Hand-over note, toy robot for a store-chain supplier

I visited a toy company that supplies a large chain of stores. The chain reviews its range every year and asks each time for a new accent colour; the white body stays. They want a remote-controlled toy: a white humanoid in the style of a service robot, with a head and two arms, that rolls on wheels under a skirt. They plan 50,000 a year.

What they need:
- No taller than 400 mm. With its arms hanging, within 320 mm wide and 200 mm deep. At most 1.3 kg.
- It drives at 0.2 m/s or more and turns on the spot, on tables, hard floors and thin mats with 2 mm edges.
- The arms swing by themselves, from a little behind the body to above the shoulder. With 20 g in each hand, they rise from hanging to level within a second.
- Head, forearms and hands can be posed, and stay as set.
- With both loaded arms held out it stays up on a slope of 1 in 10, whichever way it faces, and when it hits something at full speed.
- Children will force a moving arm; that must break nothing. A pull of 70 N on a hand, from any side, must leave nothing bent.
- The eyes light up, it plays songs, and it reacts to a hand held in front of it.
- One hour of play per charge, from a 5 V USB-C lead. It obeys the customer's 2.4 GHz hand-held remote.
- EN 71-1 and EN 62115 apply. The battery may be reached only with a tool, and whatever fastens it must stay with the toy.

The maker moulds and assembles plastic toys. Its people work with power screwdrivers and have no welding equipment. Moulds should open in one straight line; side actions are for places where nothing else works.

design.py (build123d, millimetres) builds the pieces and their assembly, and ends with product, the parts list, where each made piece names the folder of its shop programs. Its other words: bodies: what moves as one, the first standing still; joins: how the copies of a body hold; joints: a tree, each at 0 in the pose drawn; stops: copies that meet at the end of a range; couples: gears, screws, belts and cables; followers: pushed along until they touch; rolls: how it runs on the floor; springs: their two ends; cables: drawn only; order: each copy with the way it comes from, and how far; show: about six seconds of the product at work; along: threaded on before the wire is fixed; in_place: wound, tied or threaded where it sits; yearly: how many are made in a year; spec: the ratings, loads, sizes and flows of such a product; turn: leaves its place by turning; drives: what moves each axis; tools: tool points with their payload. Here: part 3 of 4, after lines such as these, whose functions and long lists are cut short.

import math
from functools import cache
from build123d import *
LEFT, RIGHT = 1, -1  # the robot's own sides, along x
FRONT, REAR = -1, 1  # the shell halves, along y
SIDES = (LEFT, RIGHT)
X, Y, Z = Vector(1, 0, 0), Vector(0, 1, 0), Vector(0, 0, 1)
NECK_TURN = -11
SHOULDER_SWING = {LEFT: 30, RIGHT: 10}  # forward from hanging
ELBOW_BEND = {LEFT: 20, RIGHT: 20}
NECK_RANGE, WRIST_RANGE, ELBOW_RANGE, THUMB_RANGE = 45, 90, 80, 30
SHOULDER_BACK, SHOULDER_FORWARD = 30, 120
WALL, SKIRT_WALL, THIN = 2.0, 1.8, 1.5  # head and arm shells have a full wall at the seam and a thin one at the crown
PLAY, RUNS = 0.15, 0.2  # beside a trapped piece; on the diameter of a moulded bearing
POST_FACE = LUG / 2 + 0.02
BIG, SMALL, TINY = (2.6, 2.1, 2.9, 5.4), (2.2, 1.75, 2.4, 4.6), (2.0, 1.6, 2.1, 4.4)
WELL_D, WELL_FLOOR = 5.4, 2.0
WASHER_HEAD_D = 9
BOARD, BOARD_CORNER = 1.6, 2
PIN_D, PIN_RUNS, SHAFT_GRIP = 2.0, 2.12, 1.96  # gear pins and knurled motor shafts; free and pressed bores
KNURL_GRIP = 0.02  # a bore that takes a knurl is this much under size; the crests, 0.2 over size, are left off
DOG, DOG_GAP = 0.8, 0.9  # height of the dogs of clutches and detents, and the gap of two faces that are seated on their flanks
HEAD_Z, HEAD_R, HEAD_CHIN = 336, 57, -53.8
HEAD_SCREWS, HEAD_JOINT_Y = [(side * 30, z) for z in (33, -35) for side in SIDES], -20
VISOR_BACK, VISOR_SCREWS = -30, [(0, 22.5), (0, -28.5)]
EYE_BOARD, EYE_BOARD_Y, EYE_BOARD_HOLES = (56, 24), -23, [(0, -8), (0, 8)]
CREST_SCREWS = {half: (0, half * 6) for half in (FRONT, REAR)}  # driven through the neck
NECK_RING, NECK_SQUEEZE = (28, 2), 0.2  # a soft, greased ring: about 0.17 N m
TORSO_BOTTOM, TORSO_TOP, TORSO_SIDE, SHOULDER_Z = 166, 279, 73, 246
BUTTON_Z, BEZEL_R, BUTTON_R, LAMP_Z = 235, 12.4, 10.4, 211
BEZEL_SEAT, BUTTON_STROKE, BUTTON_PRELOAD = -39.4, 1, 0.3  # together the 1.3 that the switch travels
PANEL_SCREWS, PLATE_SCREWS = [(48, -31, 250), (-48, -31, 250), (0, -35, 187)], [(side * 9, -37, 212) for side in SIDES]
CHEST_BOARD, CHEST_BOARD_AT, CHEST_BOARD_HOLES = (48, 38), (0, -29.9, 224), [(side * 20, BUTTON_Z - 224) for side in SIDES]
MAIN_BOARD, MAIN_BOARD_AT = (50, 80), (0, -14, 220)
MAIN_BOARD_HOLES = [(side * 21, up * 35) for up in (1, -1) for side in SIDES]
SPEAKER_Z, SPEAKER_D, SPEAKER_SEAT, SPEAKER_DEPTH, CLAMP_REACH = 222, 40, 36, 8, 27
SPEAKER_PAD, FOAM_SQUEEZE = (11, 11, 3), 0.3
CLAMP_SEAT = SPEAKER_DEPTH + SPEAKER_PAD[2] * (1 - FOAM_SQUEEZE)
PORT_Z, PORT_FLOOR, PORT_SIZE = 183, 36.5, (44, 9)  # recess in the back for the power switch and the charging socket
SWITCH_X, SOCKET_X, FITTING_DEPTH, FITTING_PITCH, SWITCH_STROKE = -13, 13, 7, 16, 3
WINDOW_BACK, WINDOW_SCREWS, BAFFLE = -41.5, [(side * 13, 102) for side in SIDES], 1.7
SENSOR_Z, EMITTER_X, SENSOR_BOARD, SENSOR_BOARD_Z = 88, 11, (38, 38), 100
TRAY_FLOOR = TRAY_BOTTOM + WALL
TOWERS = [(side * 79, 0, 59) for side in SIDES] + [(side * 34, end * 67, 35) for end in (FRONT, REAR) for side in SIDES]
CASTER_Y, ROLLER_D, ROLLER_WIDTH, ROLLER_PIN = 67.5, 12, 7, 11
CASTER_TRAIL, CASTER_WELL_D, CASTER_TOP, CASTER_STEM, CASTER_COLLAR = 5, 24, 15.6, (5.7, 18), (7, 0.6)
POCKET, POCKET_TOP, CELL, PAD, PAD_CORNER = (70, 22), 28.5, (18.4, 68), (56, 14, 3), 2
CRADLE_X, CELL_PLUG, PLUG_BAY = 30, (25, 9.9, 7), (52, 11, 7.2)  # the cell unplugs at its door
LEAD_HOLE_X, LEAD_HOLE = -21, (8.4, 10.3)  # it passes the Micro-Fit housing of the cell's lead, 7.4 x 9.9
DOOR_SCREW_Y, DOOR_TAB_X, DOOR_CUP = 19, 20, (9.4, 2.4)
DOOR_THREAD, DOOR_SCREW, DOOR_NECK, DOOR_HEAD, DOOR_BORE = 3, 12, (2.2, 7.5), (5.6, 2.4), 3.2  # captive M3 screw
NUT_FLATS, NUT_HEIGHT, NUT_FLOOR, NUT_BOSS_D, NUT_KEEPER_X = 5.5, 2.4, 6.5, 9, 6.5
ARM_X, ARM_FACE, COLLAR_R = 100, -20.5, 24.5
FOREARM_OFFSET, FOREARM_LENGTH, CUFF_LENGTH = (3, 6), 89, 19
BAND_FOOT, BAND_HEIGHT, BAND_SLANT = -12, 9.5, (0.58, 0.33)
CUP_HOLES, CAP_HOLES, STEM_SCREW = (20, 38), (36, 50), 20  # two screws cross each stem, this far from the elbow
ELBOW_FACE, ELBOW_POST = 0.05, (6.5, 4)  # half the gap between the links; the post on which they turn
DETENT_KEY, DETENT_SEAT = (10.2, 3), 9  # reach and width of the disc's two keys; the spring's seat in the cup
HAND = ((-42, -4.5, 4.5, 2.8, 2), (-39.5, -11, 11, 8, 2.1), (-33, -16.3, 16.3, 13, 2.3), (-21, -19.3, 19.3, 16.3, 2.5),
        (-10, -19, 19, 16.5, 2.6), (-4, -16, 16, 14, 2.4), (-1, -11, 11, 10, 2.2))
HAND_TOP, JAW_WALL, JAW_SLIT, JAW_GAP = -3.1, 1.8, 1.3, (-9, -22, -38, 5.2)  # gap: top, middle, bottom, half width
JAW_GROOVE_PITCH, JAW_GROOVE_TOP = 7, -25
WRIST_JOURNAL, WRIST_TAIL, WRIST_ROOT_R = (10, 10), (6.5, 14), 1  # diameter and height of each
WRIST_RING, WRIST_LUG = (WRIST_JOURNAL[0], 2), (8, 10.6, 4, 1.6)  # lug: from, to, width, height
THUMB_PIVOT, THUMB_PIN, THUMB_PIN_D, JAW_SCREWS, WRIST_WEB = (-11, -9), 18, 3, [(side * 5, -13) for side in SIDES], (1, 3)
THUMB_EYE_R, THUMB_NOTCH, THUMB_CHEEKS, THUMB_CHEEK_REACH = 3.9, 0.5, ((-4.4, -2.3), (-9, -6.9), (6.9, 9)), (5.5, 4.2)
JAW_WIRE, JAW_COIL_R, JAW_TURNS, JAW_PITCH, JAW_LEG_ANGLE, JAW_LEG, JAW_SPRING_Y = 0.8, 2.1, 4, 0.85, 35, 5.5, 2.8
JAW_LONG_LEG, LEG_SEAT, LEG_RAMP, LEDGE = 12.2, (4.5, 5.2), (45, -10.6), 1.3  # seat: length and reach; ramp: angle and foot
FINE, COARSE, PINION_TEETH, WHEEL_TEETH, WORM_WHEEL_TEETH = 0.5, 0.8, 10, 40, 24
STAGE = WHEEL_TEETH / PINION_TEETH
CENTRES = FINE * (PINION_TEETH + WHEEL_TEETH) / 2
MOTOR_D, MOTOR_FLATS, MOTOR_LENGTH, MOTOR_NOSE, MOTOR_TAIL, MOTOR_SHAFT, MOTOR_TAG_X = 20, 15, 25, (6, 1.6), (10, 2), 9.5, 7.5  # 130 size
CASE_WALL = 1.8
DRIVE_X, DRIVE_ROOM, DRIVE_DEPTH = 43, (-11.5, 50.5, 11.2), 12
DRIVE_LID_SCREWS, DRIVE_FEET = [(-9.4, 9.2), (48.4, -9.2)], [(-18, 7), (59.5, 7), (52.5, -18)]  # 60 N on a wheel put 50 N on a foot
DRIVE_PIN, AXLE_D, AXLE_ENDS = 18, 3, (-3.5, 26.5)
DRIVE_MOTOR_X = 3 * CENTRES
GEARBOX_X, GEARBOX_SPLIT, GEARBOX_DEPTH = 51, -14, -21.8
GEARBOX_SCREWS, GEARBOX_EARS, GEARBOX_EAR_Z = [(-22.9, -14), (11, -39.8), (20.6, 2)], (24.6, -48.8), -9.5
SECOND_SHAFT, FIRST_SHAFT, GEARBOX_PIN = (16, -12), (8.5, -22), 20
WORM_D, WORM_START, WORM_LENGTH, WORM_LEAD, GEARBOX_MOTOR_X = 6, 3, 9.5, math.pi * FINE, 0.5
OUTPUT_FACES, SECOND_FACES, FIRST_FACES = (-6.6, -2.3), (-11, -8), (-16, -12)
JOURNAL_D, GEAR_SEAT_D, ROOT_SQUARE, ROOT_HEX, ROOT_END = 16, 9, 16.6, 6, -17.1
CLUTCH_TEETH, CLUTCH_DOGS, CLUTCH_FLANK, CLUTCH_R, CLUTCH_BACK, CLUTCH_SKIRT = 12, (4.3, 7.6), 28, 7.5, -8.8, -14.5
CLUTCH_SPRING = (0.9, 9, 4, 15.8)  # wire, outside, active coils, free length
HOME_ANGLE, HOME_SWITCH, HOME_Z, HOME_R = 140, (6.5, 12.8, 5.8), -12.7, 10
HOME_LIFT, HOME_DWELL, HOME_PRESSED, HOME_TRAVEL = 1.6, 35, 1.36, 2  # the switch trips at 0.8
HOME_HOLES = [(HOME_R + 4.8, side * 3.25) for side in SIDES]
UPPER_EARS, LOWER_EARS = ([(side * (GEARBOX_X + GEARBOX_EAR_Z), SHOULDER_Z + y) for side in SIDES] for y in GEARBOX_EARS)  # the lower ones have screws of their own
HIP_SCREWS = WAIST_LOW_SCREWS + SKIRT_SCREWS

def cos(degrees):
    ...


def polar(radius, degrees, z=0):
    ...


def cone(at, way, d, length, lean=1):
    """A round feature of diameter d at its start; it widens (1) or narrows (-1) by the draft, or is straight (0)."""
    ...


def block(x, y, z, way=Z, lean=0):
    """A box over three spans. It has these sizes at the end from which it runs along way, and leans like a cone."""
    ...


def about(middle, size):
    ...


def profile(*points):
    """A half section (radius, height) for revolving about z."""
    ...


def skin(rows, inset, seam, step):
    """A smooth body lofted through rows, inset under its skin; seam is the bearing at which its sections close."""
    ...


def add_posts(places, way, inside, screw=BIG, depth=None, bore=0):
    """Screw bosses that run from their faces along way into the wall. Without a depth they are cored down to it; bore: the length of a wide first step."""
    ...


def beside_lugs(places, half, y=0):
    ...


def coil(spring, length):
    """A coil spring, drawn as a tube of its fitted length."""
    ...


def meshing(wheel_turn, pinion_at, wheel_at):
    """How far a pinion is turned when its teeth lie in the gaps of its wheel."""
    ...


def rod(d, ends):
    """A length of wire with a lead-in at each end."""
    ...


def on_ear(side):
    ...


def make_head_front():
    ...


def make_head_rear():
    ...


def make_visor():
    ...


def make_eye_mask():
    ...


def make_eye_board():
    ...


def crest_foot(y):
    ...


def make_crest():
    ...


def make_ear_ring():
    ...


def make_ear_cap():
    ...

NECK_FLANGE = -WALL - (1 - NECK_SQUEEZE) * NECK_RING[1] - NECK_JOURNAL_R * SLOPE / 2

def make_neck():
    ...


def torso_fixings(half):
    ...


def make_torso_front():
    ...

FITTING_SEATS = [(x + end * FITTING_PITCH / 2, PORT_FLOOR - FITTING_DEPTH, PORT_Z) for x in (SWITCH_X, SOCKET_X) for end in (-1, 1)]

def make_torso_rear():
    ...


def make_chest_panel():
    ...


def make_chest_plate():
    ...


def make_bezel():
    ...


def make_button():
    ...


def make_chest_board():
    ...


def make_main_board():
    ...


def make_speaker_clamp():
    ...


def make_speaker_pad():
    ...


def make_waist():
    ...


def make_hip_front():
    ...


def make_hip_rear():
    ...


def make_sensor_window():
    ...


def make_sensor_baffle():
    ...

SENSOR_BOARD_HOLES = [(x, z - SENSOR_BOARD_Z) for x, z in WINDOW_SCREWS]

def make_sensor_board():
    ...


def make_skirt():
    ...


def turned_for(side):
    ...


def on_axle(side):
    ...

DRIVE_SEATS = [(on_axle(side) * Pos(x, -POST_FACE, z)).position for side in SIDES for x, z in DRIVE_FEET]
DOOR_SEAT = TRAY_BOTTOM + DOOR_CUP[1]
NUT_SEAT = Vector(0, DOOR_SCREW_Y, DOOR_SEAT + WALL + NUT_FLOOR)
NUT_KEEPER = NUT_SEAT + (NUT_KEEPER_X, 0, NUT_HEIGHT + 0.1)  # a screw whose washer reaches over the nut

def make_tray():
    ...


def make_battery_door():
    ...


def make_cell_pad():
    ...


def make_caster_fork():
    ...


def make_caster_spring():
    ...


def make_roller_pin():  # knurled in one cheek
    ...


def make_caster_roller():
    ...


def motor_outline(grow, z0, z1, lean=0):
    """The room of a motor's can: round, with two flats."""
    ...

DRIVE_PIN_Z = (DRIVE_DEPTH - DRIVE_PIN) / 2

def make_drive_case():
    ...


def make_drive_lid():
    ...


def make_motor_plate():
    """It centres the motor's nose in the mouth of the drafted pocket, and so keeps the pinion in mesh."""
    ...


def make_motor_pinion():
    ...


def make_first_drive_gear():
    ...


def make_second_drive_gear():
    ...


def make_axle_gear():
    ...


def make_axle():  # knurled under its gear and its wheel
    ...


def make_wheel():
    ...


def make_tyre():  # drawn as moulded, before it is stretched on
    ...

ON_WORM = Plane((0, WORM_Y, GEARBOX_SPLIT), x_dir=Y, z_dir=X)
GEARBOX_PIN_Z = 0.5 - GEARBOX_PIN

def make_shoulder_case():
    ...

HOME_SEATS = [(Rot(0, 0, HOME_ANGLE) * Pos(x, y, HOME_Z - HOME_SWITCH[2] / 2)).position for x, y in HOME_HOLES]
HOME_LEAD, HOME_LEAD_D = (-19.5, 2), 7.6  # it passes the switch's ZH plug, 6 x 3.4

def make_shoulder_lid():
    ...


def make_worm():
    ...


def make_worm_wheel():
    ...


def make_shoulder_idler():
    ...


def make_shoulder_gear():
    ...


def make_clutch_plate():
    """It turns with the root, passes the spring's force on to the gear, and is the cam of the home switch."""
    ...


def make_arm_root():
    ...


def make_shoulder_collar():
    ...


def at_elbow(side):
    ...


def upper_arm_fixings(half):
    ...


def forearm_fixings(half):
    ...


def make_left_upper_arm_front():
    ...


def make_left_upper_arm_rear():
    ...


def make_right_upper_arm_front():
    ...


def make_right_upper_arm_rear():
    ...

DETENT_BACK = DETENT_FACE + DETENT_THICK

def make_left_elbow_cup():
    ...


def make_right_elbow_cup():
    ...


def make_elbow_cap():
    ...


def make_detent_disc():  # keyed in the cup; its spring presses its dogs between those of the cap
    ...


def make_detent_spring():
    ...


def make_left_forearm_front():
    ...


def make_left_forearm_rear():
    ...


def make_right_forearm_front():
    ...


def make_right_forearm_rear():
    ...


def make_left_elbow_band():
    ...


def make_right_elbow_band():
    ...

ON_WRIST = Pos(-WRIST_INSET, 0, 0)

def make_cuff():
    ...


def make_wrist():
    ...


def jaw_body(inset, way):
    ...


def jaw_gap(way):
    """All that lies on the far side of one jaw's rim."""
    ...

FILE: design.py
def jaw(way):
    with BuildPart() as part:
        add(jaw_body(0, way))
        add([jaw_body(JAW_WALL, way), jaw_gap(way)], mode=Mode.SUBTRACT)
    return part.part


def finger_notch():
    return block((0, WRIST_WEB[1] + 0.15), about(0, 16.3), (0, HAND_TOP - 2.6))


def make_fingers():
    with BuildPart() as part:
        add(jaw(1))
        add(finger_notch(), mode=Mode.SUBTRACT)
        add_posts([(WRIST_WEB[1], y, z) for y, z in JAW_SCREWS], X, jaw_body(1.1, 1), SMALL, 11.5)
    return part.part


def thumb_notch():
    """It straddles the wrist's web, which keeps the thumb from sliding, and widens where the spring's leg and its ledge pass."""
    x, deep = THUMB_PIVOT[0], (0, HAND_TOP - 2.8)
    return [block((0, x - THUMB_NOTCH), about(0, 2 * WALL + 0.5), deep, -X, -1), block((0, x + 3.2), (0, LEG_SEAT[1] + 0.5), deep, -X, -1)]


def thumb_pin_hole(way, mouth=20):
    """The cheeks grip the pin; the skin lets its knurl through."""
    x, z = THUMB_PIVOT
    bore = cone((x, -way * (THUMB_PIN / 2 + 0.2), z), Y * way, THUMB_PIN_D - KNURL_GRIP, THUMB_PIN + 1, 0)
    return bore.fuse(cone((x, way * (THUMB_PIN / 2 + 0.2), z), Y * way, THUMB_PIN_D + 2 * RUNS, mouth, 0))


def thumb(way):
    """Its pin goes in from the back, which is toward way."""
    x, z = THUMB_PIVOT
    inside = jaw_body(1.1, -1)
    with BuildPart() as part:
        add(jaw(-1))
        add([block((-0.9, -25), about(k * JAW_GROOVE_PITCH, 0.9), (JAW_GROOVE_TOP, -50), -X, 1) - skin(HAND, 0.5, 0, 3) for k in (-1, 0, 1)], mode=Mode.SUBTRACT)
        add(thumb_notch(), mode=Mode.SUBTRACT)
        add([inside & block((x + THUMB_CHEEK_REACH[0], -25), y, (z - THUMB_CHEEK_REACH[1], 0), -X, 1) for y in THUMB_CHEEKS])
        # the spring's nest holds its coil in line for the pin: a floor, on which the short leg bears, a back and a roof
        coil_r, wide = JAW_COIL_R + JAW_WIRE / 2, (WALL + 0.4, THUMB_CHEEKS[-1][0] + 0.6)
        nest = [(x + 1, (z - coil_r - 0.05, z - coil_r - LEDGE)), (x - coil_r - 0.1, about(z + 0.3, LEDGE)), (x + 1, (z + coil_r + 0.1, HAND_TOP - 1))]
        add([inside & block((front, -25), wide, high, -X, 1) for front, high in nest])
        add(thumb_pin_hole(way), mode=Mode.SUBTRACT)
    return part.part


def make_left_thumb():
    return thumb(-LEFT)


def make_right_thumb():
    return thumb(-RIGHT)


def make_thumb_pin():
    return rod(THUMB_PIN_D, about(0, THUMB_PIN))


JAW_WRAP = 360 * JAW_TURNS + JAW_LEG_ANGLE
JAW_COIL_START = polar(JAW_COIL_R, 90 - JAW_LEG_ANGLE)
JAW_HEADING = polar(1, 180 - JAW_LEG_ANGLE)
JAW_TIPS = (JAW_COIL_START - JAW_HEADING * JAW_LONG_LEG, Vector(-JAW_LEG, JAW_COIL_R, JAW_PITCH * JAW_WRAP / 360))


def make_jaw_spring():  # its coils drawn as a ring
    with BuildPart() as part:
        with BuildSketch(Plane.XZ):
            with Locations((JAW_COIL_R, JAW_TIPS[1].Z / 2)):
                RectangleRounded(JAW_WIRE + 0.02, JAW_TIPS[1].Z + JAW_WIRE + 0.02, 0.35)
        revolve(axis=Axis.Z)
        add([cone(JAW_TIPS[0], JAW_HEADING, JAW_WIRE, JAW_LONG_LEG, 0), cone(JAW_TIPS[1], X, JAW_WIRE, JAW_LEG, 0)])
    return part.part


def make_clutch_spring():
    return coil(CLUTCH_SPRING, CLUTCH_BACK - ROOT_END)


# ---------------------------------------------------------------- bought parts


def add_cross_recess(wide, high):
    with BuildSketch(Plane.XY.offset(high)) as cross:
        Rectangle(wide, 0.5)
        Rectangle(0.5, wide)
    extrude(cross.sketch, amount=-high / 2, mode=Mode.SUBTRACT)


def make_screw(screw, length, washer=0):
    """A pan-head thread-forming screw with a cross recess, on a captive washer if it has one."""
    r, head, high = screw[0] / 2, 0.95 * screw[0], 0.83 * screw[0]
    seat = [(washer / 2, 0), (washer / 2, 0.6), (head, 0.7)] if washer else [(head, 0)]
    with BuildPart() as part:
        revolve(profile((0, -length), (0.2 * r, -length), (r, 1.6 * r - length), (r, 0), *seat, (head, 0.55 * high), (0.67 * head, high), (0, high)), Axis.Z)
        add_cross_recess(head, high)
    return part.part

def make_door_screw():  # DIN 7964, with a reduced shank
    r, neck, head, high = DOOR_THREAD / 2, DOOR_NECK[0] / 2, DOOR_HEAD[0] / 2, DOOR_HEAD[1]
    with BuildPart() as part:
        revolve(profile((0, -DOOR_SCREW), (r - 0.3, -DOOR_SCREW), (r, 0.3 - DOOR_SCREW), (r, -DOOR_NECK[1]), (neck, -DOOR_NECK[1]), (neck, 0),
                        (head, 0), (head, 0.55 * high), (0.67 * head, high), (0, high)), Axis.Z)
        add_cross_recess(head, high)
    return part.part


def make_door_nut():
    corner, bevel = NUT_FLATS / 2 / cos(30) + 0.1, 0.3
    with BuildPart() as part:
        with BuildSketch():
            RegularPolygon(NUT_FLATS / 2, 6, major_radius=False)
        extrude(amount=NUT_HEIGHT)
        revolve(profile((DOOR_THREAD / 2, 0), (NUT_FLATS / 2 - 0.05, 0), (corner, bevel), (corner, NUT_HEIGHT - bevel), (NUT_FLATS / 2 - 0.05, NUT_HEIGHT),
                        (DOOR_THREAD / 2, NUT_HEIGHT)), Axis.Z, mode=Mode.INTERSECT)
    return part.part


def make_pin(length):
    with BuildPart() as part:
        Cylinder(PIN_D / 2, length, align=(Align.CENTER, Align.CENTER, Align.MIN))
        chamfer(part.edges().filter_by(GeomType.CIRCLE), 0.2)
    return part.part


def make_o_ring(bore, cord):
    with BuildPart() as part:
        Torus((bore + cord) / 2, cord / 2)
    return part.part


MOTOR_TAGS = [Vector(side * MOTOR_TAG_X, 0, -MOTOR_LENGTH - 3.5) for side in SIDES]


def make_motor():
    with BuildPart() as part:
        add(motor_outline(0, -MOTOR_LENGTH, 0))
        add([cone((0, 0, 0), Z, *MOTOR_NOSE, 0), cone((0, 0, -MOTOR_LENGTH), -Z, *MOTOR_TAIL, 0)])
        add([block(about(tag.X, 1.8), about(0, 0.4), (tag.Z, -MOTOR_LENGTH)) for tag in MOTOR_TAGS])
        add(cone((0, 0, -MOTOR_LENGTH), Z, PIN_D + 0.06, MOTOR_LENGTH + MOTOR_NOSE[1], 0), mode=Mode.SUBTRACT)
    return part.part


def make_motor_rotor():
    with BuildPart() as part:
        add(cone((0, 0, 0.1 - MOTOR_LENGTH), Z, PIN_D, MOTOR_LENGTH + MOTOR_SHAFT - 0.1, 0))
        chamfer(part.edges().filter_by(GeomType.CIRCLE), 0.2)
    return part.part


PLUNGER = (CLUTCH_R + 0.2, HOME_R + 1)


def make_home_switch():
    deep, long, wide = HOME_SWITCH
    with BuildPart() as part:
        add(block((HOME_R, HOME_R + deep), about(0, long), about(HOME_Z, wide)))
        add([block((HOME_R + deep, HOME_R + deep + 2.5), about(side * 5, 0.5), about(HOME_Z, 1.2)) for side in SIDES])
        add(block((HOME_R, PLUNGER[1] + HOME_TRAVEL), about(0, 2.1), about(HOME_Z, 3.1)), mode=Mode.SUBTRACT)
        add([cone((x, y, HOME_Z - wide), Z, TINY[2], 2 * wide, 0) for x, y in HOME_HOLES], mode=Mode.SUBTRACT)
    return part.part


def make_home_plunger():
    with BuildPart() as part:
        add(block((PLUNGER[0] + 1, PLUNGER[1]), about(0, 2), about(HOME_Z, 3)))
        add(cone((PLUNGER[0] + 1, 0, HOME_Z - 1.5), Z, 2, 3, 0))
    return part.part


def make_tact_switch():
    with BuildPart() as part:
        Box(6, 6, 3.5, align=(Align.CENTER, Align.CENTER, Align.MIN))
        add(cone((0, 0, 2 - BUTTON_STROKE), Z, 3.56, 3, 0), mode=Mode.SUBTRACT)
    return part.part


def make_tact_plunger():
    with BuildPart() as part:
        add(cone((0, 0, 2), Z, 3.5, 3 - BUTTON_PRELOAD, 0))
    return part.part


def add_fitting_flange(thick):
    with BuildSketch() as flange:
        SlotCenterToCenter(FITTING_PITCH, 6)
        with GridLocations(FITTING_PITCH, 0, 2, 1):
            Circle(SMALL[2] / 2, mode=Mode.SUBTRACT)
    extrude(flange.sketch, amount=thick)


FITTING_FLANGE = 1.2


def make_power_switch():
    with BuildPart() as part:
        add_fitting_flange(FITTING_FLANGE)
        add(block(about(0, 11), about(0, 6), (0, 6)))
        add([block(about(side * 3, 0.5), about(0, 1.6), (6, 9)) for side in SIDES])
        add([block(about(0, 3.06 + SWITCH_STROKE), about(0, 3.06), (0, 2))], mode=Mode.SUBTRACT)
    return part.part


def make_power_slider():
    with BuildPart() as part:
        add(block(about(SWITCH_STROKE / 2, 3), about(0, 3), (-FITTING_DEPTH - 2.5, 1.97)))
    return part.part


def make_charging_socket():  # USB Type-C receptacle, mouth 8.34 x 2.56
    with BuildPart() as part:
        add_fitting_flange(FITTING_FLANGE)
        add(block(about(0, 11), about(0, 6), (0, 5)))
        with BuildSketch():
            SlotOverall(9, 3.3)
            SlotOverall(8.34, 2.56, mode=Mode.SUBTRACT)
            Rectangle(6.7, 0.7)
        extrude(amount=-FITTING_DEPTH)
    return part.part


def make_cell():
    with BuildPart() as part:
        Cylinder(CELL[0] / 2, CELL[1])
        chamfer(part.edges().filter_by(GeomType.CIRCLE), 0.5)
    return part.part


def make_cell_plug():
    with BuildPart() as part:
        Box(*CELL_PLUG, align=(Align.CENTER, Align.CENTER, Align.MIN))
    return part.part


def make_speaker():
    r = SPEAKER_D / 2
    with BuildPart() as part:
        revolve(profile((0, 1.2), (r - 2, 0.8), (r - 1.5, 0), (r, 0), (r, 2.5), (r - 3, 3.5), (9.5, 4.5), (9, SPEAKER_DEPTH), (0, SPEAKER_DEPTH)), Axis.Z)
    return part.part


# ---------------------------------------------------------------- where the pieces sit


def facing(at, way):
    return Location(Plane(at, z_dir=way))


def facing_front(at):
    return Location(Plane(at, x_dir=X, z_dir=-Y))


def spun(degrees, x=0, y=0):
    return Pos(x, y) * Rot(0, 0, degrees)


def point(place, *at):
    return (place * Pos(*at)).position


def way_of(place, way):
    return point(place, way) - place.position


AT_NECK = Pos(0, 0, TORSO_TOP) * Rot(0, 0, NECK_TURN)
AT_HEAD = Pos(0, 0, HEAD_Z) * Rot(0, 0, NECK_TURN)
AT_BUTTON = facing_front((0, BEZEL_SEAT, BUTTON_Z))
AT_TACT = facing_front((0, CHEST_BOARD_AT[1] - BOARD, BUTTON_Z))
AT_MAIN_BOARD = Location(Plane(MAIN_BOARD_AT, x_dir=-X, z_dir=Y))
AT_CHEST_BOARD = facing_front(CHEST_BOARD_AT)
AT_EYE_BOARD = AT_HEAD * facing_front((0, EYE_BOARD_Y, 0))
AT_SENSOR_BOARD = facing_front((0, WINDOW_BACK + BAFFLE + BOARD, SENSOR_BOARD_Z))
AT_SPEAKER = facing_front((0, SPEAKER_SEAT, SPEAKER_Z))
AT_CLAMP = AT_SPEAKER * Pos(0, 0, CLAMP_SEAT)
AT_SWITCH, AT_SOCKET = (facing_front((x, PORT_FLOOR - FITTING_DEPTH, PORT_Z)) for x in (SWITCH_X, SOCKET_X))
AT_CELL = facing((0, 0, POCKET_TOP - CELL[0] / 2), X)
AT_CASTER = {end: Pos(0, end * CASTER_Y, 0) for end in (FRONT, REAR)}
AT_ROLLER = {end: place * facing((0, CASTER_TRAIL, ROLLER_D / 2), X) for end, place in AT_CASTER.items()}

AT_AXLE = {side: on_axle(side) for side in SIDES}
AT_DRIVE_MOTOR = {side: AT_AXLE[side] * Pos(DRIVE_MOTOR_X, 0, -MOTOR_NOSE[1]) for side in SIDES}
SECOND_DRIVE_TURN = meshing(0, (CENTRES, 0), (0, 0))
FIRST_DRIVE_TURN = meshing(SECOND_DRIVE_TURN, (2 * CENTRES, 0), (CENTRES, 0))
PINION_TURN = meshing(FIRST_DRIVE_TURN, (DRIVE_MOTOR_X, 0), (2 * CENTRES, 0))

AT_GEARBOX = {side: turned_for(side) * Location(Plane((GEARBOX_X, 0, SHOULDER_Z), x_dir=Y, z_dir=X)) for side in SIDES}
AT_ARM_MOTOR = {side: AT_GEARBOX[side] * Location(ON_WORM) * Pos(0, 0, GEARBOX_MOTOR_X) for side in SIDES}
AT_HOME = {side: AT_GEARBOX[side] * spun(HOME_ANGLE) for side in SIDES}
CAM_TURN = {side: HOME_ANGLE - side * SHOULDER_SWING[side] for side in SIDES}
CLUTCH_TURN = {side: CAM_TURN[side] - side * 360 / CLUTCH_TEETH for side in SIDES}  # the gear may seat on any dog
IDLER_TURN = {side: meshing(CLUTCH_TURN[side], SECOND_SHAFT, (0, 0)) for side in SIDES}
WORM_WHEEL_TURN = {side: meshing(IDLER_TURN[side], FIRST_SHAFT, SECOND_SHAFT) for side in SIDES}
WORM_TURN = {side: -360 * (FIRST_SHAFT[0] - WORM_START) / WORM_LEAD - WORM_WHEEL_TEETH * (WORM_WHEEL_TURN[side] + 90) for side in SIDES}
AT_ROOT = {side: AT_GEARBOX[side] * spun(-side * SHOULDER_SWING[side]) for side in SIDES}

AT_UPPER_ARM = {side: Pos(side * ARM_X, 0, SHOULDER_Z) * Rot(-SHOULDER_SWING[side], 0, 0) for side in SIDES}
AT_ELBOW = {side: AT_UPPER_ARM[side] * at_elbow(side) for side in SIDES}
AT_BENT = {side: AT_ELBOW[side] * Rot(-ELBOW_BEND[side], 0, 0) for side in SIDES}
AT_CUP = {side: AT_ELBOW[side] * Location(Plane((0, 0, 0), x_dir=Z, z_dir=-X * side)) for side in SIDES}
AT_CAP = {side: AT_BENT[side] * Location(Plane((0, 0, 0), x_dir=-Z, z_dir=X * side)) for side in SIDES}
AT_FOREARM = {side: AT_BENT[side] * Pos(side * FOREARM_OFFSET[0], FOREARM_OFFSET[1]) for side in SIDES}
AT_CUFF = {side: AT_FOREARM[side] * Pos(0, 0, -FOREARM_LENGTH) * turned_for(side) for side in SIDES}
AT_HAND = {side: AT_CUFF[side] * ON_WRIST * spun(180) for side in SIDES}
AT_PIVOT = {side: AT_HAND[side] * Location(Plane((THUMB_PIVOT[0], 0, THUMB_PIVOT[1]), x_dir=X, z_dir=Y)) for side in SIDES}
AT_JAW_SPRING = {side: AT_PIVOT[side] * Pos(0, 0, JAW_SPRING_Y) for side in SIDES}
NAME = {LEFT: "left", RIGHT: "right"}
END = {FRONT: "front", REAR: "rear"}
COPY = {LEFT: 1, RIGHT: 2}


def in_wells(places, frame=Location(), side=LEFT):
    return [frame * facing((side * x, y + WELL_FLOOR, z), Y) for x, y, z in places]


def in_board(frame, holes, from_back=False):
    return [frame * (facing((x, y, 0), -Z) if from_back else Pos(x, y, BOARD)) for x, y in holes]


def each_side(job, places):
    return {f"{NAME[side]} {job}": places(side) for side in SIDES}


# Screws and pins by kind, and by the job that each set does
FASTENERS = {
    "Shell screw": {
        "head": in_wells([(x, HEAD_JOINT_Y, z) for x, z in HEAD_SCREWS], AT_HEAD),
        "visor": [AT_HEAD * facing((x, VISOR_BACK + THIN, z), Y) for x, z in VISOR_SCREWS],
        "sensor": in_board(AT_SENSOR_BOARD, SENSOR_BOARD_HOLES, True),
        "tray": [facing((x, y, z - WELL_FLOOR), -Z) for x, y, z in TOWERS],
        "drive feet": [Pos(at + Z * 2 * POST_FACE) for at in DRIVE_SEATS],
        **each_side("upper arm", lambda side: in_wells(upper_arm_fixings(REAR)[:1], AT_UPPER_ARM[side], side)),
        **each_side("forearm", lambda side: in_wells(forearm_fixings(REAR)[:1], AT_FOREARM[side], side))},
    "Post screw": {
        "torso": in_wells(torso_fixings(REAR)),
        "gearbox ears": [facing(at, Y) for at in beside_lugs(LOWER_EARS, REAR)],
        "hip": in_wells(beside_lugs(HIP_SCREWS, REAR))},
    "Door screw": {"door": [facing((0, DOOR_SCREW_Y, DOOR_SEAT), -Z)]},
    "Stem screw": {
        **each_side("upper arm", lambda side: in_wells(upper_arm_fixings(REAR)[1:], AT_UPPER_ARM[side], side)),
        **each_side("forearm", lambda side: in_wells(forearm_fixings(REAR)[1:], AT_FOREARM[side], side))},
    "Small screw": {
        "eye board": in_board(AT_EYE_BOARD, EYE_BOARD_HOLES, True),
        "main board": in_board(AT_MAIN_BOARD, MAIN_BOARD_HOLES),
        "chest board": in_board(AT_CHEST_BOARD, CHEST_BOARD_HOLES, True),
        "trim": [facing(Vector(at) + Y * THIN, Y) for at in PANEL_SCREWS + PLATE_SCREWS],
        "speaker": [AT_CLAMP * Pos(0, up * CLAMP_REACH, THIN) for up in (1, -1)],
        "fittings": [facing(Vector(at) - Y * FITTING_FLANGE, -Y) for at in FITTING_SEATS],
        **each_side("drive lid", lambda side: [AT_AXLE[side] * Pos(x, y, DRIVE_DEPTH + CASE_WALL) for x, y in DRIVE_LID_SCREWS]),
        **each_side("fingers", lambda side: [AT_HAND[side] * facing((WRIST_WEB[0], y, z), -X) for y, z in JAW_SCREWS])},
    "Switch screw": each_side("home switch", lambda side: [AT_GEARBOX[side] * Pos(at + Z * HOME_SWITCH[2]) for at in HOME_SEATS]),
    "Gearbox screw": each_side("gearbox", lambda side: [AT_GEARBOX[side] * facing((x, y, GEARBOX_DEPTH - CASE_WALL), -Z) for x, y in GEARBOX_SCREWS]),
    "Washer screw": {
        "crest": [AT_HEAD * facing((x, y, crest_foot(y)), -Z) for x, y in CREST_SCREWS.values()],
        **{f"{END[end]} caster": [AT_CASTER[end] * Pos(0, 0, CASTER_TOP + CASTER_STEM[1])] for end in (FRONT, REAR)},
        **each_side("clutch", lambda side: [AT_ROOT[side] * facing((0, 0, ROOT_END), -Z)]),
        **each_side("elbow", lambda side: [AT_CUP[side] * facing((0, 0, -ELBOW_POST[1]), -Z)]),
        **each_side("wrist", lambda side: [AT_HAND[side] * Pos(0, 0, WRIST_TAIL[1])]),
        "nut keeper": [Pos(NUT_KEEPER)]},
    "Short pin": each_side("drive pins", lambda side: [AT_AXLE[side] * Pos(x, 0, DRIVE_PIN_Z) for x in (CENTRES, 2 * CENTRES)]),
    "Long pin": each_side("gearbox pins", lambda side: [AT_GEARBOX[side] * Pos(*at, GEARBOX_PIN_Z) for at in (FIRST_SHAFT, SECOND_SHAFT)])}


def places_of(kind):
    return [place for places in FASTENERS[kind].values() for place in places]


def fasteners(*jobs):
    """The names of the screws or pins that do these jobs."""
    return [f"{kind}-{k + 1}" for kind, sets in FASTENERS.items() for k, job in enumerate(job for job, places in sets.items() for _ in places) if job in jobs]


def drive_in(job):
    """The assembly step that drives one set of screws along their axis."""
    first = next(sets[job][0] for sets in FASTENERS.values() if job in sets)
    return put(fasteners(job), way_of(first, Z), 110)


def put(copies, way=None, travel=60):
    step = {"put": copies if isinstance(copies, list) else [copies]}
    return step | {"from": list(way), "travel": travel} if way else step


def group(name, *steps):
    return {"group": name, "steps": list(steps)}


# Sockets on the main board as (x, y, series, poles). No two are alike, so each plug fits its own only; one at a side edge stands along that edge
PLUGS = {"cell": (-11, -35, "Micro-Fit", 3), "wheels": (8, -35.2, "XH", 4), "left shoulder": (-20.5, -15, "XH", 2), "right shoulder": (20.5, -15, "XH", 3),
         "speaker": (12, 35.5, "PH", 2), "eyes": (3, 35.5, "PH", 3), "back": (-7, -10, "PH", 4), "sensor": (-21, 5, "PH", 5), "chest": (-9.5, 35.5, "PH", 6),
         "left home": (-21, 25, "ZH", 2), "right home": (21, 25, "ZH", 3)}
SERIES = {"Micro-Fit": (3, 9.9), "XH": (2.5, 7), "PH": (2, 6), "ZH": (1.5, 4.5)}  # pitch and height; they bear 5, 3, 2 and 1 A
EYE_PLUG, CHEST_PLUG, SENSOR_PLUG = (14, -8), (0, -5), (0, 7)
PLUG_PITCH, PLUG_HEIGHT = SERIES["PH"]
CELL_CORE, POWER_CORE, SIGNAL_CORE = 1.8, 1.3, 1.0  # 20, 24 and 28 AWG
COLOURS = ("red", "black", "yellow", "green", "blue", "white")


def poles(count):
    return [k - (count - 1) / 2 for k in range(count)]


def on_back(frame, plug, count):
    """The first stretch of each core that leaves the socket on the back of a small board."""
    return [[point(frame, plug[0] + pole * PLUG_PITCH, plug[1], -PLUG_HEIGHT - rise) for rise in (0, 3)] for pole in poles(count)]


def on_tags(frame, tags, way):
    return [[point(frame, Vector(tag) + way * out) for out in (0, 1)] for tag in tags]


def lead(d, colour, points, on_head):
    """A cable through points; the first on_head of them move with the head."""
    ways = [(after - p).normalized() if before == p else (p - before).normalized() if after == p else (after - p).normalized() + (p - before).normalized()
            for before, p, after in zip(points[:1] + points, points, points[1:] + points[-1:])]
    return {"d": d, "finish": f"{colour} plastic", "through": [["head" if k < on_head else "frame", list(p), list(way.normalized())] for k, (p, way) in enumerate(zip(points, ways))]}


def harness(plug, d, starts, *way, across=(-X,), on_head=0, first=0):
    """One core from each terminal; they run side by side along the way, and down into their socket, the red one to the pole first.
    across: how the cores lie at each point of the way; the last one holds for the rest."""
    x, y, series, count = PLUGS[plug]
    pitch, height = SERIES[series]
    row = -X if plug == "cell" else Y * math.copysign(1, x) if abs(x) > 20 else X
    return [lead(d, colour, [*start, *(Vector(p) + lie * rank * (d + 0.2) for p, lie in zip(way, across + across[-1:] * len(way))),
                             *(point(AT_MAIN_BOARD, Vector(x, y, BOARD + height + rise) + row * pole * pitch) for rise in (4, 0))], on_head)
            for colour, start, rank, pole in zip(COLOURS, starts, poles(len(starts)), poles(count)[first:])]


def up_the_waist(x, y):
    return [(x, y, 135), (x, y, TORSO_BOTTOM + 4)]


def side_leads(side):
    """The wheel motor's, the shoulder motor's and the home switch's pair. The left ones start in front of the main board, and pass its edge."""
    name, box = NAME[side], AT_GEARBOX[side]
    round_board = [(33, -34, 215), (26.3, -26, 213), (26.1, -18, 211), (26.1, -9, 209)] if side == LEFT else [(-33, 34, 215), (-25, 27, 213), (-22, 10, 206)]
    over_board = [(17, -20, 250), (15, -19, 260), (15, -12, 265), (17, -1, 258)] if side == LEFT else [(-21, 10, 246)]
    tags = [(HOME_R + HOME_SWITCH[0] + 2.5, end * 5, HOME_Z) for end in (-side, side)]
    hole = [point(box, *HOME_LEAD, GEARBOX_DEPTH + z) for z in (4, -CASE_WALL - 1)]
    return [*harness("wheels", POWER_CORE, on_tags(AT_DRIVE_MOTOR[side], MOTOR_TAGS[::-1], -Z), (side * 6, side * 35, 33), (side * 5, side * 18, 60),
                     *up_the_waist(side * 2 - 4, 1), first=1 - side),
            *harness(f"{name} shoulder", POWER_CORE, on_tags(AT_ARM_MOTOR[side], MOTOR_TAGS[::-side], -Z), *round_board, across=(-Z * side,)),
            *harness(f"{name} home", SIGNAL_CORE, on_tags(AT_HOME[side], tags, -Z), *hole, *over_board, across=(-Z, -Z, -X, -X, -X, -Z) if side == LEFT else (Z,))]


def body_leads():
    """The leads of the back lie in loops, so that they are plugged in with the back 90 away."""
    cell, end = [(0, pole * SERIES["Micro-Fit"][0], POCKET_TOP + CELL_PLUG[2] / 2) for pole in poles(3)], X * CELL_PLUG[0] / 2
    tails = [lead(CELL_CORE, colour, [Vector(22, at[1], POCKET_TOP - 0.6), Vector(18, *at[1:]), end + at], 0) for colour, at in zip(COLOURS, cell)]
    back_loop = [(-14, 14, 205), (-15, 14, 240), (0, 14, 252), (12, 13, 240), (9, 9, 222)]
    return [*tails, *harness("cell", CELL_CORE, on_tags(Pos(-end), cell, -X * 3), (LEAD_HOLE_X, 0, POCKET_TOP + 11), (-8, 2, 60), (14, 12, 90), *up_the_waist(3, 5), across=(Y, Y, X)),
            *harness("back", SIGNAL_CORE, on_tags(AT_SWITCH, [(end * 3, 0, 9) for end in (1, -1)], Z * 3), *back_loop, across=(Y,)),
            *harness("back", POWER_CORE, on_tags(AT_SOCKET, [(end * 2, 0, 5) for end in (1, -1)], Z * 4), (0, 17, 190), *(Vector(at) + Y * 3 for at in back_loop), across=(Y,), first=2),
            *harness("sensor", SIGNAL_CORE, on_back(AT_SENSOR_BOARD, SENSOR_PLUG, 5), (0, -12, 118), *up_the_waist(0, -5), (3, 7, 187), (12, 9, 215), across=(X,)),
            *harness("chest", SIGNAL_CORE, on_back(AT_CHEST_BOARD, CHEST_PLUG, 6), (4, -19, 231), (6, -19, 244), (8, -19, 258), (9, -12, 266), (10, -3, 263), across=(X, Y, -X)),
            *harness("speaker", SIGNAL_CORE, on_tags(AT_SPEAKER, [(-14, end * 3, 4) for end in (1, -1)], Z * 5), (-20, 19, 210), (-16, 9, 195), (-3, 9, 197), (2, 18, 212), (2, 17, 232), (-1, 7, 238),
                     (-4, 3, 224), (-12, 4, 218), (-15, 5, 232), (-13, 7, 250), across=(Z, -X)),
            *harness("eyes", SIGNAL_CORE, on_back(AT_EYE_BOARD, EYE_PLUG, 3), point(AT_HEAD, 10, 2, -16), point(AT_HEAD, 0, 8, -32),
                     (0, 0, TORSO_TOP + 10), (0, 0, TORSO_TOP - 9), (-1, 2, 262), across=(X, X, Y, -X), on_head=4)]


def shoulder_steps(side):
    n, name, box = COPY[side], NAME[side], AT_GEARBOX[side]
    inward = way_of(box, -Z)
    return [
        group(f"{name} shoulder motor", put([f"Motor-{n + 2}", f"Motor rotor-{n + 2}"]), put(f"Worm-{n}", way_of(box, X))),
        group(f"{name} shoulder lid", put(f"Shoulder lid-{n}"), put([f"Home switch-{n}", f"Home plunger-{n}"], -inward), drive_in(f"{name} home switch"),
              put(f"@{name} shoulder motor", -inward)),
        group(f"{name} shoulder", put(f"Arm root-{n}"), put(f"Shoulder collar-{n}", inward), put(f"Shoulder case-{n}", inward), put(f"Shoulder gear-{n}", inward),
              put(fasteners(f"{name} gearbox pins"), inward), put(f"Shoulder idler-{n}", inward), put(f"Worm wheel-{n}", inward), put(f"Clutch plate-{n}", inward),
              put(f"Clutch spring-{n}", inward), drive_in(f"{name} clutch"), put(f"@{name} shoulder lid", inward), drive_in(f"{name} gearbox"))]


def arm_steps(side):
    n, name, own = COPY[side], NAME[side], NAME[side].title()
    hand, back, upper_back, out = AT_HAND[side], way_of(AT_FOREARM[side], Y), way_of(AT_UPPER_ARM[side], Y), way_of(AT_CAP[side], Z)
    return [
        group(f"{name} thumb", put(f"{own} thumb-1"), put(f"Jaw spring-{n}", way_of(hand, X))),
        group(f"{name} hand", put(f"Wrist-{n}"), put(f"Fingers-{n}", way_of(hand, X)), drive_in(f"{name} fingers"), put(f"@{name} thumb", way_of(hand, -X)),
              put(f"Thumb pin-{n}", back), put(f"Wrist ring-{n}", way_of(hand, Z)), put(f"Cuff-{n}", way_of(hand, Z)), drive_in(f"{name} wrist")),
        group(f"{name} elbow", put(f"{own} elbow cup-1"), put(f"Detent spring-{n}", out), put(f"Detent disc-{n}", out), put(f"Elbow cap-{n}", out), drive_in(f"{name} elbow"),
              put(f"{own} elbow band-1", way_of(hand, -Z))),
        group(f"{name} forearm", put(f"{own} forearm front-1"), put(f"@{name} elbow", way_of(AT_FOREARM[side], Vector(0, 1, BAND_SLANT[1]).normalized())), put(f"@{name} hand", back), put(f"{own} forearm rear-1", back),
              drive_in(f"{name} forearm")),
        group(f"{name} arm", put(f"{own} upper arm front-1"), put(f"@{name} shoulder", upper_back, 90), put(f"@{name} forearm", upper_back, 120),
              put(f"{own} upper arm rear-1", upper_back), drive_in(f"{name} upper arm"))]


def drive_steps(side):
    n, name, out = COPY[side], NAME[side], X * side
    return [
        group(f"{name} wheel motor", put([f"Motor-{n}", f"Motor rotor-{n}"]), put(f"Motor plate-{n}", out), put(f"Motor pinion-{n}", out)),
        group(f"{name} axle", put(f"Axle-{n}"), put(f"Axle gear-{n}", -out)),
        group(f"{name} drive", put(f"Drive case-{n}"), put(f"@{name} wheel motor", out), put(fasteners(f"{name} drive pins"), out), put(f"First drive gear-{n}", out),
              put(f"Second drive gear-{n}", out), put(f"@{name} axle", out), put(f"Drive lid-{n}", out), drive_in(f"{name} drive lid"),
              put(f"Wheel-{n}", out), put(f"Tyre-{n}", out))]


def caster_steps(end, n):
    return [group(f"{END[end]} caster", put(f"Caster fork-{n}"), put(f"Caster roller-{n}", -Z), put(f"Roller pin-{n}", X),
                  *([put("Caster spring-1", Z)] if end == REAR else []))]


def side_bodies(side):
    n, name, own = COPY[side], NAME[side], NAME[side].title()
    bodies = {
        "upper arm": [f"{own} upper arm front-1", f"{own} upper arm rear-1", f"{own} elbow cup-1",
                      *(f"{piece}-{n}" for piece in ("Arm root", "Shoulder collar", "Shoulder gear", "Clutch plate", "Clutch spring", "Detent spring")),
                      *fasteners(f"{name} upper arm", f"{name} clutch", f"{name} elbow")],
        "forearm": [f"{own} forearm front-1", f"{own} forearm rear-1", f"{own} elbow band-1", f"Elbow cap-{n}", f"Cuff-{n}", *fasteners(f"{name} forearm")],
        "hand": [f"Wrist-{n}", f"Wrist ring-{n}", f"Fingers-{n}", f"Jaw spring-{n}", *fasteners(f"{name} wrist", f"{name} fingers")],
        "detent": [f"Detent disc-{n}"], "thumb": [f"{own} thumb-1", f"Thumb pin-{n}"], "idler": [f"Shoulder idler-{n}"], "worm wheel": [f"Worm wheel-{n}"], "worm": [f"Worm-{n}", f"Motor rotor-{n + 2}"],
        "home plunger": [f"Home plunger-{n}"], "wheel": [f"Wheel-{n}", f"Tyre-{n}", f"Axle-{n}", f"Axle gear-{n}"],
        "second gear": [f"Second drive gear-{n}"], "first gear": [f"First drive gear-{n}"], "pinion": [f"Motor pinion-{n}", f"Motor rotor-{n}"]}
    return {f"{name} {body}": copies for body, copies in bodies.items()}


def joint(name, on, moves, at, axis, kind="hinge", **more):
    return {"name": name, "type": kind, "on": on, "moves": moves, "at": list(at), "axis": list(axis), **more}


def side_joints(side):
    n, name, box, axle = COPY[side], NAME[side], AT_GEARBOX[side], AT_AXLE[side]
    swing, bend = SHOULDER_SWING[side], ELBOW_BEND[side]
    shafts = {"idler": (point(box, *SECOND_SHAFT, SECOND_FACES[1]), X * side), "worm wheel": (point(box, *FIRST_SHAFT, FIRST_FACES[1]), X * side),
              "worm": (AT_ARM_MOTOR[side].position, way_of(box, X)), "wheel": (point(axle, 0, 0, DRIVE_DEPTH), X), "second gear": (point(axle, CENTRES, 0, DRIVE_DEPTH / 2), X),
              "first gear": (point(axle, 2 * CENTRES, 0, DRIVE_DEPTH / 4), X), "pinion": (AT_DRIVE_MOTOR[side].position, X)}
    return [
        joint(f"{name} shoulder", "frame", f"{name} upper arm", (side * TORSO_SIDE, 0, SHOULDER_Z), -X, range=[-SHOULDER_BACK - swing, SHOULDER_FORWARD - swing]),
        joint(f"{name} elbow", f"{name} upper arm", f"{name} forearm", AT_ELBOW[side].position, way_of(AT_ELBOW[side], -X), range=[-bend, ELBOW_RANGE - bend],
              holds_by=[f"Detent disc-{n}", f"Elbow cap-{n}"]),
        joint(f"{name} detent", f"{name} upper arm", f"{name} detent", point(AT_CUP[side], 0, 0, DETENT_BACK), way_of(AT_CUP[side], Z), "slide", range=[0, DOG]),
        joint(f"{name} wrist", f"{name} forearm", f"{name} hand", AT_HAND[side].position, way_of(AT_HAND[side], Z), range=[-WRIST_RANGE, WRIST_RANGE],
              holds_by=[f"Wrist ring-{n}", f"Cuff-{n}"]),
        joint(f"{name} thumb", f"{name} hand", f"{name} thumb", AT_PIVOT[side].position, way_of(AT_PIVOT[side], Z), range=[0, THUMB_RANGE]),
        joint(f"{name} home", "frame", f"{name} home plunger", point(AT_HOME[side], HOME_R, 0, HOME_Z), way_of(AT_HOME[side], X), "slide", range=[-HOME_PRESSED, HOME_TRAVEL - HOME_PRESSED]),
        *(joint(f"{name} {body}", "frame", f"{name} {body}", at, axis) for body, (at, axis) in shafts.items())]


def side_couples(side):
    n, name = COPY[side], NAME[side]
    stages = [("idler", "shoulder", side * STAGE, f"Shoulder idler-{n}", f"Shoulder gear-{n}"), ("worm wheel", "idler", -STAGE, f"Worm wheel-{n}", f"Shoulder idler-{n}"),
              ("worm", "worm wheel", -WORM_WHEEL_TEETH, f"Worm-{n}", f"Worm wheel-{n}"), ("second gear", "wheel", -STAGE, f"Second drive gear-{n}", f"Axle gear-{n}"),
              ("first gear", "second gear", -STAGE, f"First drive gear-{n}", f"Second drive gear-{n}"), ("pinion", "first gear", -STAGE, f"Motor pinion-{n}", f"First drive gear-{n}")]
    return [{"follows": f"{name} {follows}", "drive": f"{name} {drive}", "ratio": ratio, "between": [a, b]} for follows, drive, ratio, a, b in stages]


def side_stops(side):
    n, name, own = COPY[side], NAME[side], NAME[side].title()
    return [*({"joint": f"{name} elbow", "at": at - ELBOW_BEND[side], "between": [f"Elbow cap-{n}", f"{own} elbow cup-1"]} for at in (0, ELBOW_RANGE)),
            *({"joint": f"{name} wrist", "at": at, "between": [f"Wrist-{n}", f"Cuff-{n}"]} for at in (-WRIST_RANGE, WRIST_RANGE)),
            {"joint": f"{name} thumb", "at": 0, "between": [f"{own} thumb-1", f"Fingers-{n}"]},
            {"joint": f"{name} thumb", "at": THUMB_RANGE, "between": [f"{own} thumb-1", f"Wrist-{n}"]}]


def side_joins(side):
    n = COPY[side]
    pairs = [(f"Motor pinion-{n}", f"Motor rotor-{n}"), (f"Worm-{n}", f"Motor rotor-{n + 2}"), (f"Axle gear-{n}", f"Axle-{n}"), (f"Wheel-{n}", f"Axle-{n}"),
             (f"Thumb pin-{n}", f"{NAME[side].title()} thumb-1"), (f"Roller pin-{n}", f"Caster fork-{n}"),
             (f"Tyre-{n}", f"Wheel-{n}")]
    return [[a, b, "press"] for a, b in pairs]


def side_followers(side):
    n, name = COPY[side], NAME[side]
    return [{"joint": f"{name} home", "between": [f"Home plunger-{n}", f"Clutch plate-{n}"], "toward": -1},
            {"joint": f"{name} detent", "between": [f"Detent disc-{n}", f"Elbow cap-{n}"], "toward": -1}]


def side_springs(side):
    n, name = COPY[side], NAME[side]
    return [{"copy": f"Jaw spring-{n}", "from": [f"{name} hand", list(point(AT_JAW_SPRING[side], JAW_TIPS[0]))], "to": [f"{name} thumb", list(point(AT_JAW_SPRING[side], JAW_TIPS[1]))]},
            {"copy": f"Detent spring-{n}", "from": [f"{name} upper arm", list(point(AT_CUP[side], 0, 0, DETENT_SEAT))], "to": [f"{name} detent", list(point(AT_CUP[side], 0, 0, DETENT_BACK))]}]


def both_sides(of):
    return [item for side in SIDES for item in of(side)]


def made(material, finish, *names):
    return {name: {"folder": name.lower().replace(" ", "_"), "material": material, "finish": finish} for name in names}


def handed(*names):
    return [f"{own} {name}" for name in names for own in ("Left", "Right")]


WHITE, BRONZE = "#f4f4f2 plastic", "#b07c4c paint"
MOTOR = "130-size brushed DC motor 3.7 V 1.5 W, 1 mN m at 7000 rpm, with a knurled shaft and 100 nF across its tags"
HOME_UNIT = "subminiature long-stroke micro switch 30 V 0.1 A, travel 2"
TACT_UNIT, POWER_UNIT = "long-travel tactile switch 6 x 6 x 5, travel 1.3, 12 V 50 mA", "slide switch 6 V 3 A"

if __name__ == "__main__":
    caster_fork = make_caster_fork()
    caster_roller = make_caster_roller()
    roller_pin = make_roller_pin()
    drive_case = make_drive_case()
    drive_lid = make_drive_lid()
    axle = make_axle()
    axle_gear = make_axle_gear()
    wheel = make_wheel()
    tyre = make_tyre()
    second_drive_gear = make_second_drive_gear()
    first_drive_gear = make_first_drive_gear()
    motor_pinion = make_motor_pinion()
    motor_plate = make_motor_plate()
    motor = make_motor()
    motor_rotor = make_motor_rotor()
    ear_ring = make_ear_ring()
    ear_cap = make_ear_cap()
    shoulder_case = make_shoulder_case()
    shoulder_lid = make_shoulder_lid()
    home_switch = make_home_switch()
    home_plunger = make_home_plunger()
    worm = make_worm()
    worm_wheel = make_worm_wheel()
    shoulder_idler = make_shoulder_idler()
    shoulder_gear = make_shoulder_gear()
    clutch_plate = make_clutch_plate()
    clutch_spring = make_clutch_spring()
    arm_root = make_arm_root()
    shoulder_collar = make_shoulder_collar()
    elbow_cap = make_elbow_cap()
    detent_disc = make_detent_disc()
    detent_spring = make_detent_spring()
    cuff = make_cuff()
    wrist = make_wrist()
    fingers = make_fingers()

    wrist_ring = make_o_ring(*WRIST_RING)
    jaw_spring = make_jaw_spring()
    thumb_pin = make_thumb_pin()
    shell_screw = make_screw(BIG, 10)
    small_screw = make_screw(SMALL, 6.5)
    post_screw = make_screw(BIG, 25)
    stem_screw = make_screw(BIG, STEM_SCREW)
    switch_screw = make_screw(TINY, 10)
    gearbox_screw = make_screw(SMALL, 16)
    washer_screw = make_screw(BIG, 8, WASHER_HEAD_D)
    short_pin = make_pin(DRIVE_PIN)
    long_pin = make_pin(GEARBOX_PIN)

    assembly = Compound(children=[
        make_tray(),  # Tray-1
        make_skirt(),  # Skirt-1
        make_battery_door(),  # Battery door-1
        FASTENERS["Door screw"]["door"][0] * make_door_screw(),  # Door screw-1
        Pos(NUT_SEAT) * make_door_nut(),  # Door nut-1
        Pos(0, 0, TRAY_FLOOR) * make_cell_pad(),  # Cell pad-1
        AT_CELL * make_cell(),  # Cell-1
        Pos(0, 0, POCKET_TOP) * make_cell_plug(),  # Cell plug-1
        AT_SWITCH * make_power_switch(),  # Power switch-1
        AT_SWITCH * make_power_slider(),  # Power slider-1
        AT_SOCKET * make_charging_socket(),  # Charging socket-1
        *[place * caster_fork for place in AT_CASTER.values()],  # Caster fork
        AT_CASTER[REAR] * Pos(0, 0, CASTER_TOP) * make_caster_spring(),  # Caster spring-1
        *[place * caster_roller for place in AT_ROLLER.values()],  # Caster roller
        *[place * roller_pin for place in AT_ROLLER.values()],  # Roller pin
        *[AT_AXLE[side] * drive_case for side in SIDES],  # Drive case
        *[AT_AXLE[side] * drive_lid for side in SIDES],  # Drive lid
        *[AT_AXLE[side] * axle for side in SIDES],  # Axle
        *[AT_AXLE[side] * axle_gear for side in SIDES],  # Axle gear
        *[AT_AXLE[side] * wheel for side in SIDES],  # Wheel
        *[AT_AXLE[side] * tyre for side in SIDES],  # Tyre
        *[AT_AXLE[side] * spun(SECOND_DRIVE_TURN, CENTRES) * second_drive_gear for side in SIDES],  # Second drive gear
        *[AT_AXLE[side] * spun(FIRST_DRIVE_TURN, 2 * CENTRES) * first_drive_gear for side in SIDES],  # First drive gear
        *[AT_AXLE[side] * spun(PINION_TURN, DRIVE_MOTOR_X) * motor_pinion for side in SIDES],  # Motor pinion
        *[place * motor_plate for place in AT_DRIVE_MOTOR.values()],  # Motor plate
        *[place * motor for place in (*AT_DRIVE_MOTOR.values(), *AT_ARM_MOTOR.values())],  # Motor
        *[place * motor_rotor for place in (*AT_DRIVE_MOTOR.values(), *AT_ARM_MOTOR.values())],  # Motor rotor
        make_hip_front(),  # Hip front-1
        make_hip_rear(),  # Hip rear-1
        make_sensor_window(),  # Sensor window-1
        make_sensor_baffle(),  # Sensor baffle-1
        AT_SENSOR_BOARD * make_sensor_board(),  # Sensor board-1
        make_waist(),  # Waist-1
        make_torso_front(),  # Torso front-1
        make_torso_rear(),  # Torso rear-1
        make_chest_panel(),  # Chest panel-1
        make_chest_plate(),  # Chest plate-1
        AT_BUTTON * make_bezel(),  # Bezel-1
        AT_BUTTON * make_button(),  # Button-1
        AT_TACT * make_tact_switch(),  # Tact switch-1
        AT_TACT * make_tact_plunger(),  # Tact plunger-1
        AT_CHEST_BOARD * make_chest_board(),  # Chest board-1
        AT_MAIN_BOARD * make_main_board(),  # Main board-1
        AT_SPEAKER * make_speaker(),  # Speaker-1
        AT_CLAMP * make_speaker_clamp(),  # Speaker clamp-1
        AT_CLAMP * Pos(0, 0, -SPEAKER_PAD[2]) * make_speaker_pad(),  # Speaker pad-1
        AT_NECK * make_neck(),  # Neck-1
        AT_NECK * Pos(0, 0, NECK_FLANGE + (1 - NECK_SQUEEZE) * NECK_RING[1] / 2) * make_o_ring(*NECK_RING),  # Neck ring-1
        AT_HEAD * make_head_front(),  # Head front-1
        AT_HEAD * make_head_rear(),  # Head rear-1
        AT_HEAD * make_visor(),  # Visor-1
        AT_HEAD * make_eye_mask(),  # Eye mask-1
        AT_HEAD * make_crest(),  # Crest-1
        AT_EYE_BOARD * make_eye_board(),  # Eye board-1
        *[AT_HEAD * Location(on_ear(side)) * ear_ring for side in SIDES],  # Ear ring
        *[AT_HEAD * Location(on_ear(side)) * ear_cap for side in SIDES],  # Ear cap
        *[AT_GEARBOX[side] * shoulder_case for side in SIDES],  # Shoulder case
        *[AT_GEARBOX[side] * shoulder_lid for side in SIDES],  # Shoulder lid
        *[AT_HOME[side] * home_switch for side in SIDES],  # Home switch
        *[AT_HOME[side] * Pos(HOME_PRESSED, 0, 0) * home_plunger for side in SIDES],  # Home plunger
        *[AT_GEARBOX[side] * Location(ON_WORM) * Pos(0, 0, WORM_START) * spun(WORM_TURN[side]) * worm for side in SIDES],  # Worm
        *[AT_GEARBOX[side] * spun(WORM_WHEEL_TURN[side], *FIRST_SHAFT) * worm_wheel for side in SIDES],  # Worm wheel
        *[AT_GEARBOX[side] * spun(IDLER_TURN[side], *SECOND_SHAFT) * shoulder_idler for side in SIDES],  # Shoulder idler
        *[AT_GEARBOX[side] * spun(CLUTCH_TURN[side]) * shoulder_gear for side in SIDES],  # Shoulder gear
        *[AT_GEARBOX[side] * spun(CAM_TURN[side]) * clutch_plate for side in SIDES],  # Clutch plate
        *[AT_ROOT[side] * Pos(0, 0, ROOT_END) * clutch_spring for side in SIDES],  # Clutch spring
        *[AT_ROOT[side] * arm_root for side in SIDES],  # Arm root
        *[AT_ROOT[side] * spun(45) * shoulder_collar for side in SIDES],  # Shoulder collar
        AT_UPPER_ARM[LEFT] * make_left_upper_arm_front(),  # Left upper arm front-1
        AT_UPPER_ARM[RIGHT] * make_right_upper_arm_front(),  # Right upper arm front-1
        AT_UPPER_ARM[LEFT] * make_left_upper_arm_rear(),  # Left upper arm rear-1
        AT_UPPER_ARM[RIGHT] * make_right_upper_arm_rear(),  # Right upper arm rear-1
        AT_CUP[LEFT] * make_left_elbow_cup(),  # Left elbow cup-1
        AT_CUP[RIGHT] * make_right_elbow_cup(),  # Right elbow cup-1
        AT_FOREARM[LEFT] * make_left_elbow_band(),  # Left elbow band-1
        AT_FOREARM[RIGHT] * make_right_elbow_band(),  # Right elbow band-1
        AT_FOREARM[LEFT] * make_left_forearm_front(),  # Left forearm front-1
        AT_FOREARM[RIGHT] * make_right_forearm_front(),  # Right forearm front-1
        AT_FOREARM[LEFT] * make_left_forearm_rear(),  # Left forearm rear-1
        AT_FOREARM[RIGHT] * make_right_forearm_rear(),  # Right forearm rear-1
        AT_HAND[LEFT] * make_left_thumb(),  # Left thumb-1
        AT_HAND[RIGHT] * make_right_thumb(),  # Right thumb-1
        *[AT_CAP[side] * elbow_cap for side in SIDES],  # Elbow cap
        *[AT_CUP[side] * detent_disc for side in SIDES],  # Detent disc
        *[AT_CUP[side] * Pos(0, 0, DETENT_BACK) * detent_spring for side in SIDES],  # Detent spring
        *[AT_CUFF[side] * cuff for side in SIDES],  # Cuff
        *[AT_HAND[side] * wrist for side in SIDES],  # Wrist
        *[AT_HAND[side] * fingers for side in SIDES],  # Fingers
        *[AT_HAND[side] * Pos(0, 0, 1.3) * wrist_ring for side in SIDES],  # Wrist ring
        *[facing(AT_PIVOT[side].position, way_of(AT_FOREARM[side], Y)) * thumb_pin for side in SIDES],  # Thumb pin
        *[AT_JAW_SPRING[side] * jaw_spring for side in SIDES],  # Jaw spring
        *[place * shell_screw for place in places_of("Shell screw")],  # Shell screw
        *[place * post_screw for place in places_of("Post screw")],  # Post screw
        *[place * stem_screw for place in places_of("Stem screw")],  # Stem screw
        *[place * small_screw for place in places_of("Small screw")],  # Small screw
        *[place * switch_screw for place in places_of("Switch screw")],  # Switch screw
        *[place * gearbox_screw for place in places_of("Gearbox screw")],  # Gearbox screw
        *[place * washer_screw for place in places_of("Washer screw")],  # Washer screw
        *[place * short_pin for place in places_of("Short pin")],  # Short pin
        *[place * long_pin for place in places_of("Long pin")],  # Long pin
    ])

product = {
    "name": "Wheeled humanoid toy robot",
    "yearly": 50000,
    "pieces": {
        **made("ABS", WHITE, "Skirt", "Hip front", "Hip rear", "Chest panel", "Chest plate", "Neck", "Head front", "Head rear", "Fingers",
               *handed("upper arm front", "upper arm rear", "forearm front", "forearm rear", "thumb")),
        **made("ABS", BRONZE, "Tray", "Battery door", "Waist", "Torso front", "Torso rear", "Bezel", "Crest", "Ear ring", "Ear cap", "Shoulder collar", "Cuff", "Wrist", *handed("elbow band")),
        **made("ABS", "#e0bd8e paint", "Button"),
        **made("ABS", "black plastic", "Eye mask", "Sensor baffle", "Speaker clamp", "Wheel"),
        **made("acetal (POM)", "#d8d2c0 plastic", "Drive case", "Drive lid"),  # they are the axle's bearings
        **made("PA6", "#d8d2c0 plastic", "Shoulder case", "Shoulder lid"),
        **made("PC", "#0c0c10 plastic", "Visor", "Sensor window"),  # smoked, and clear to infrared
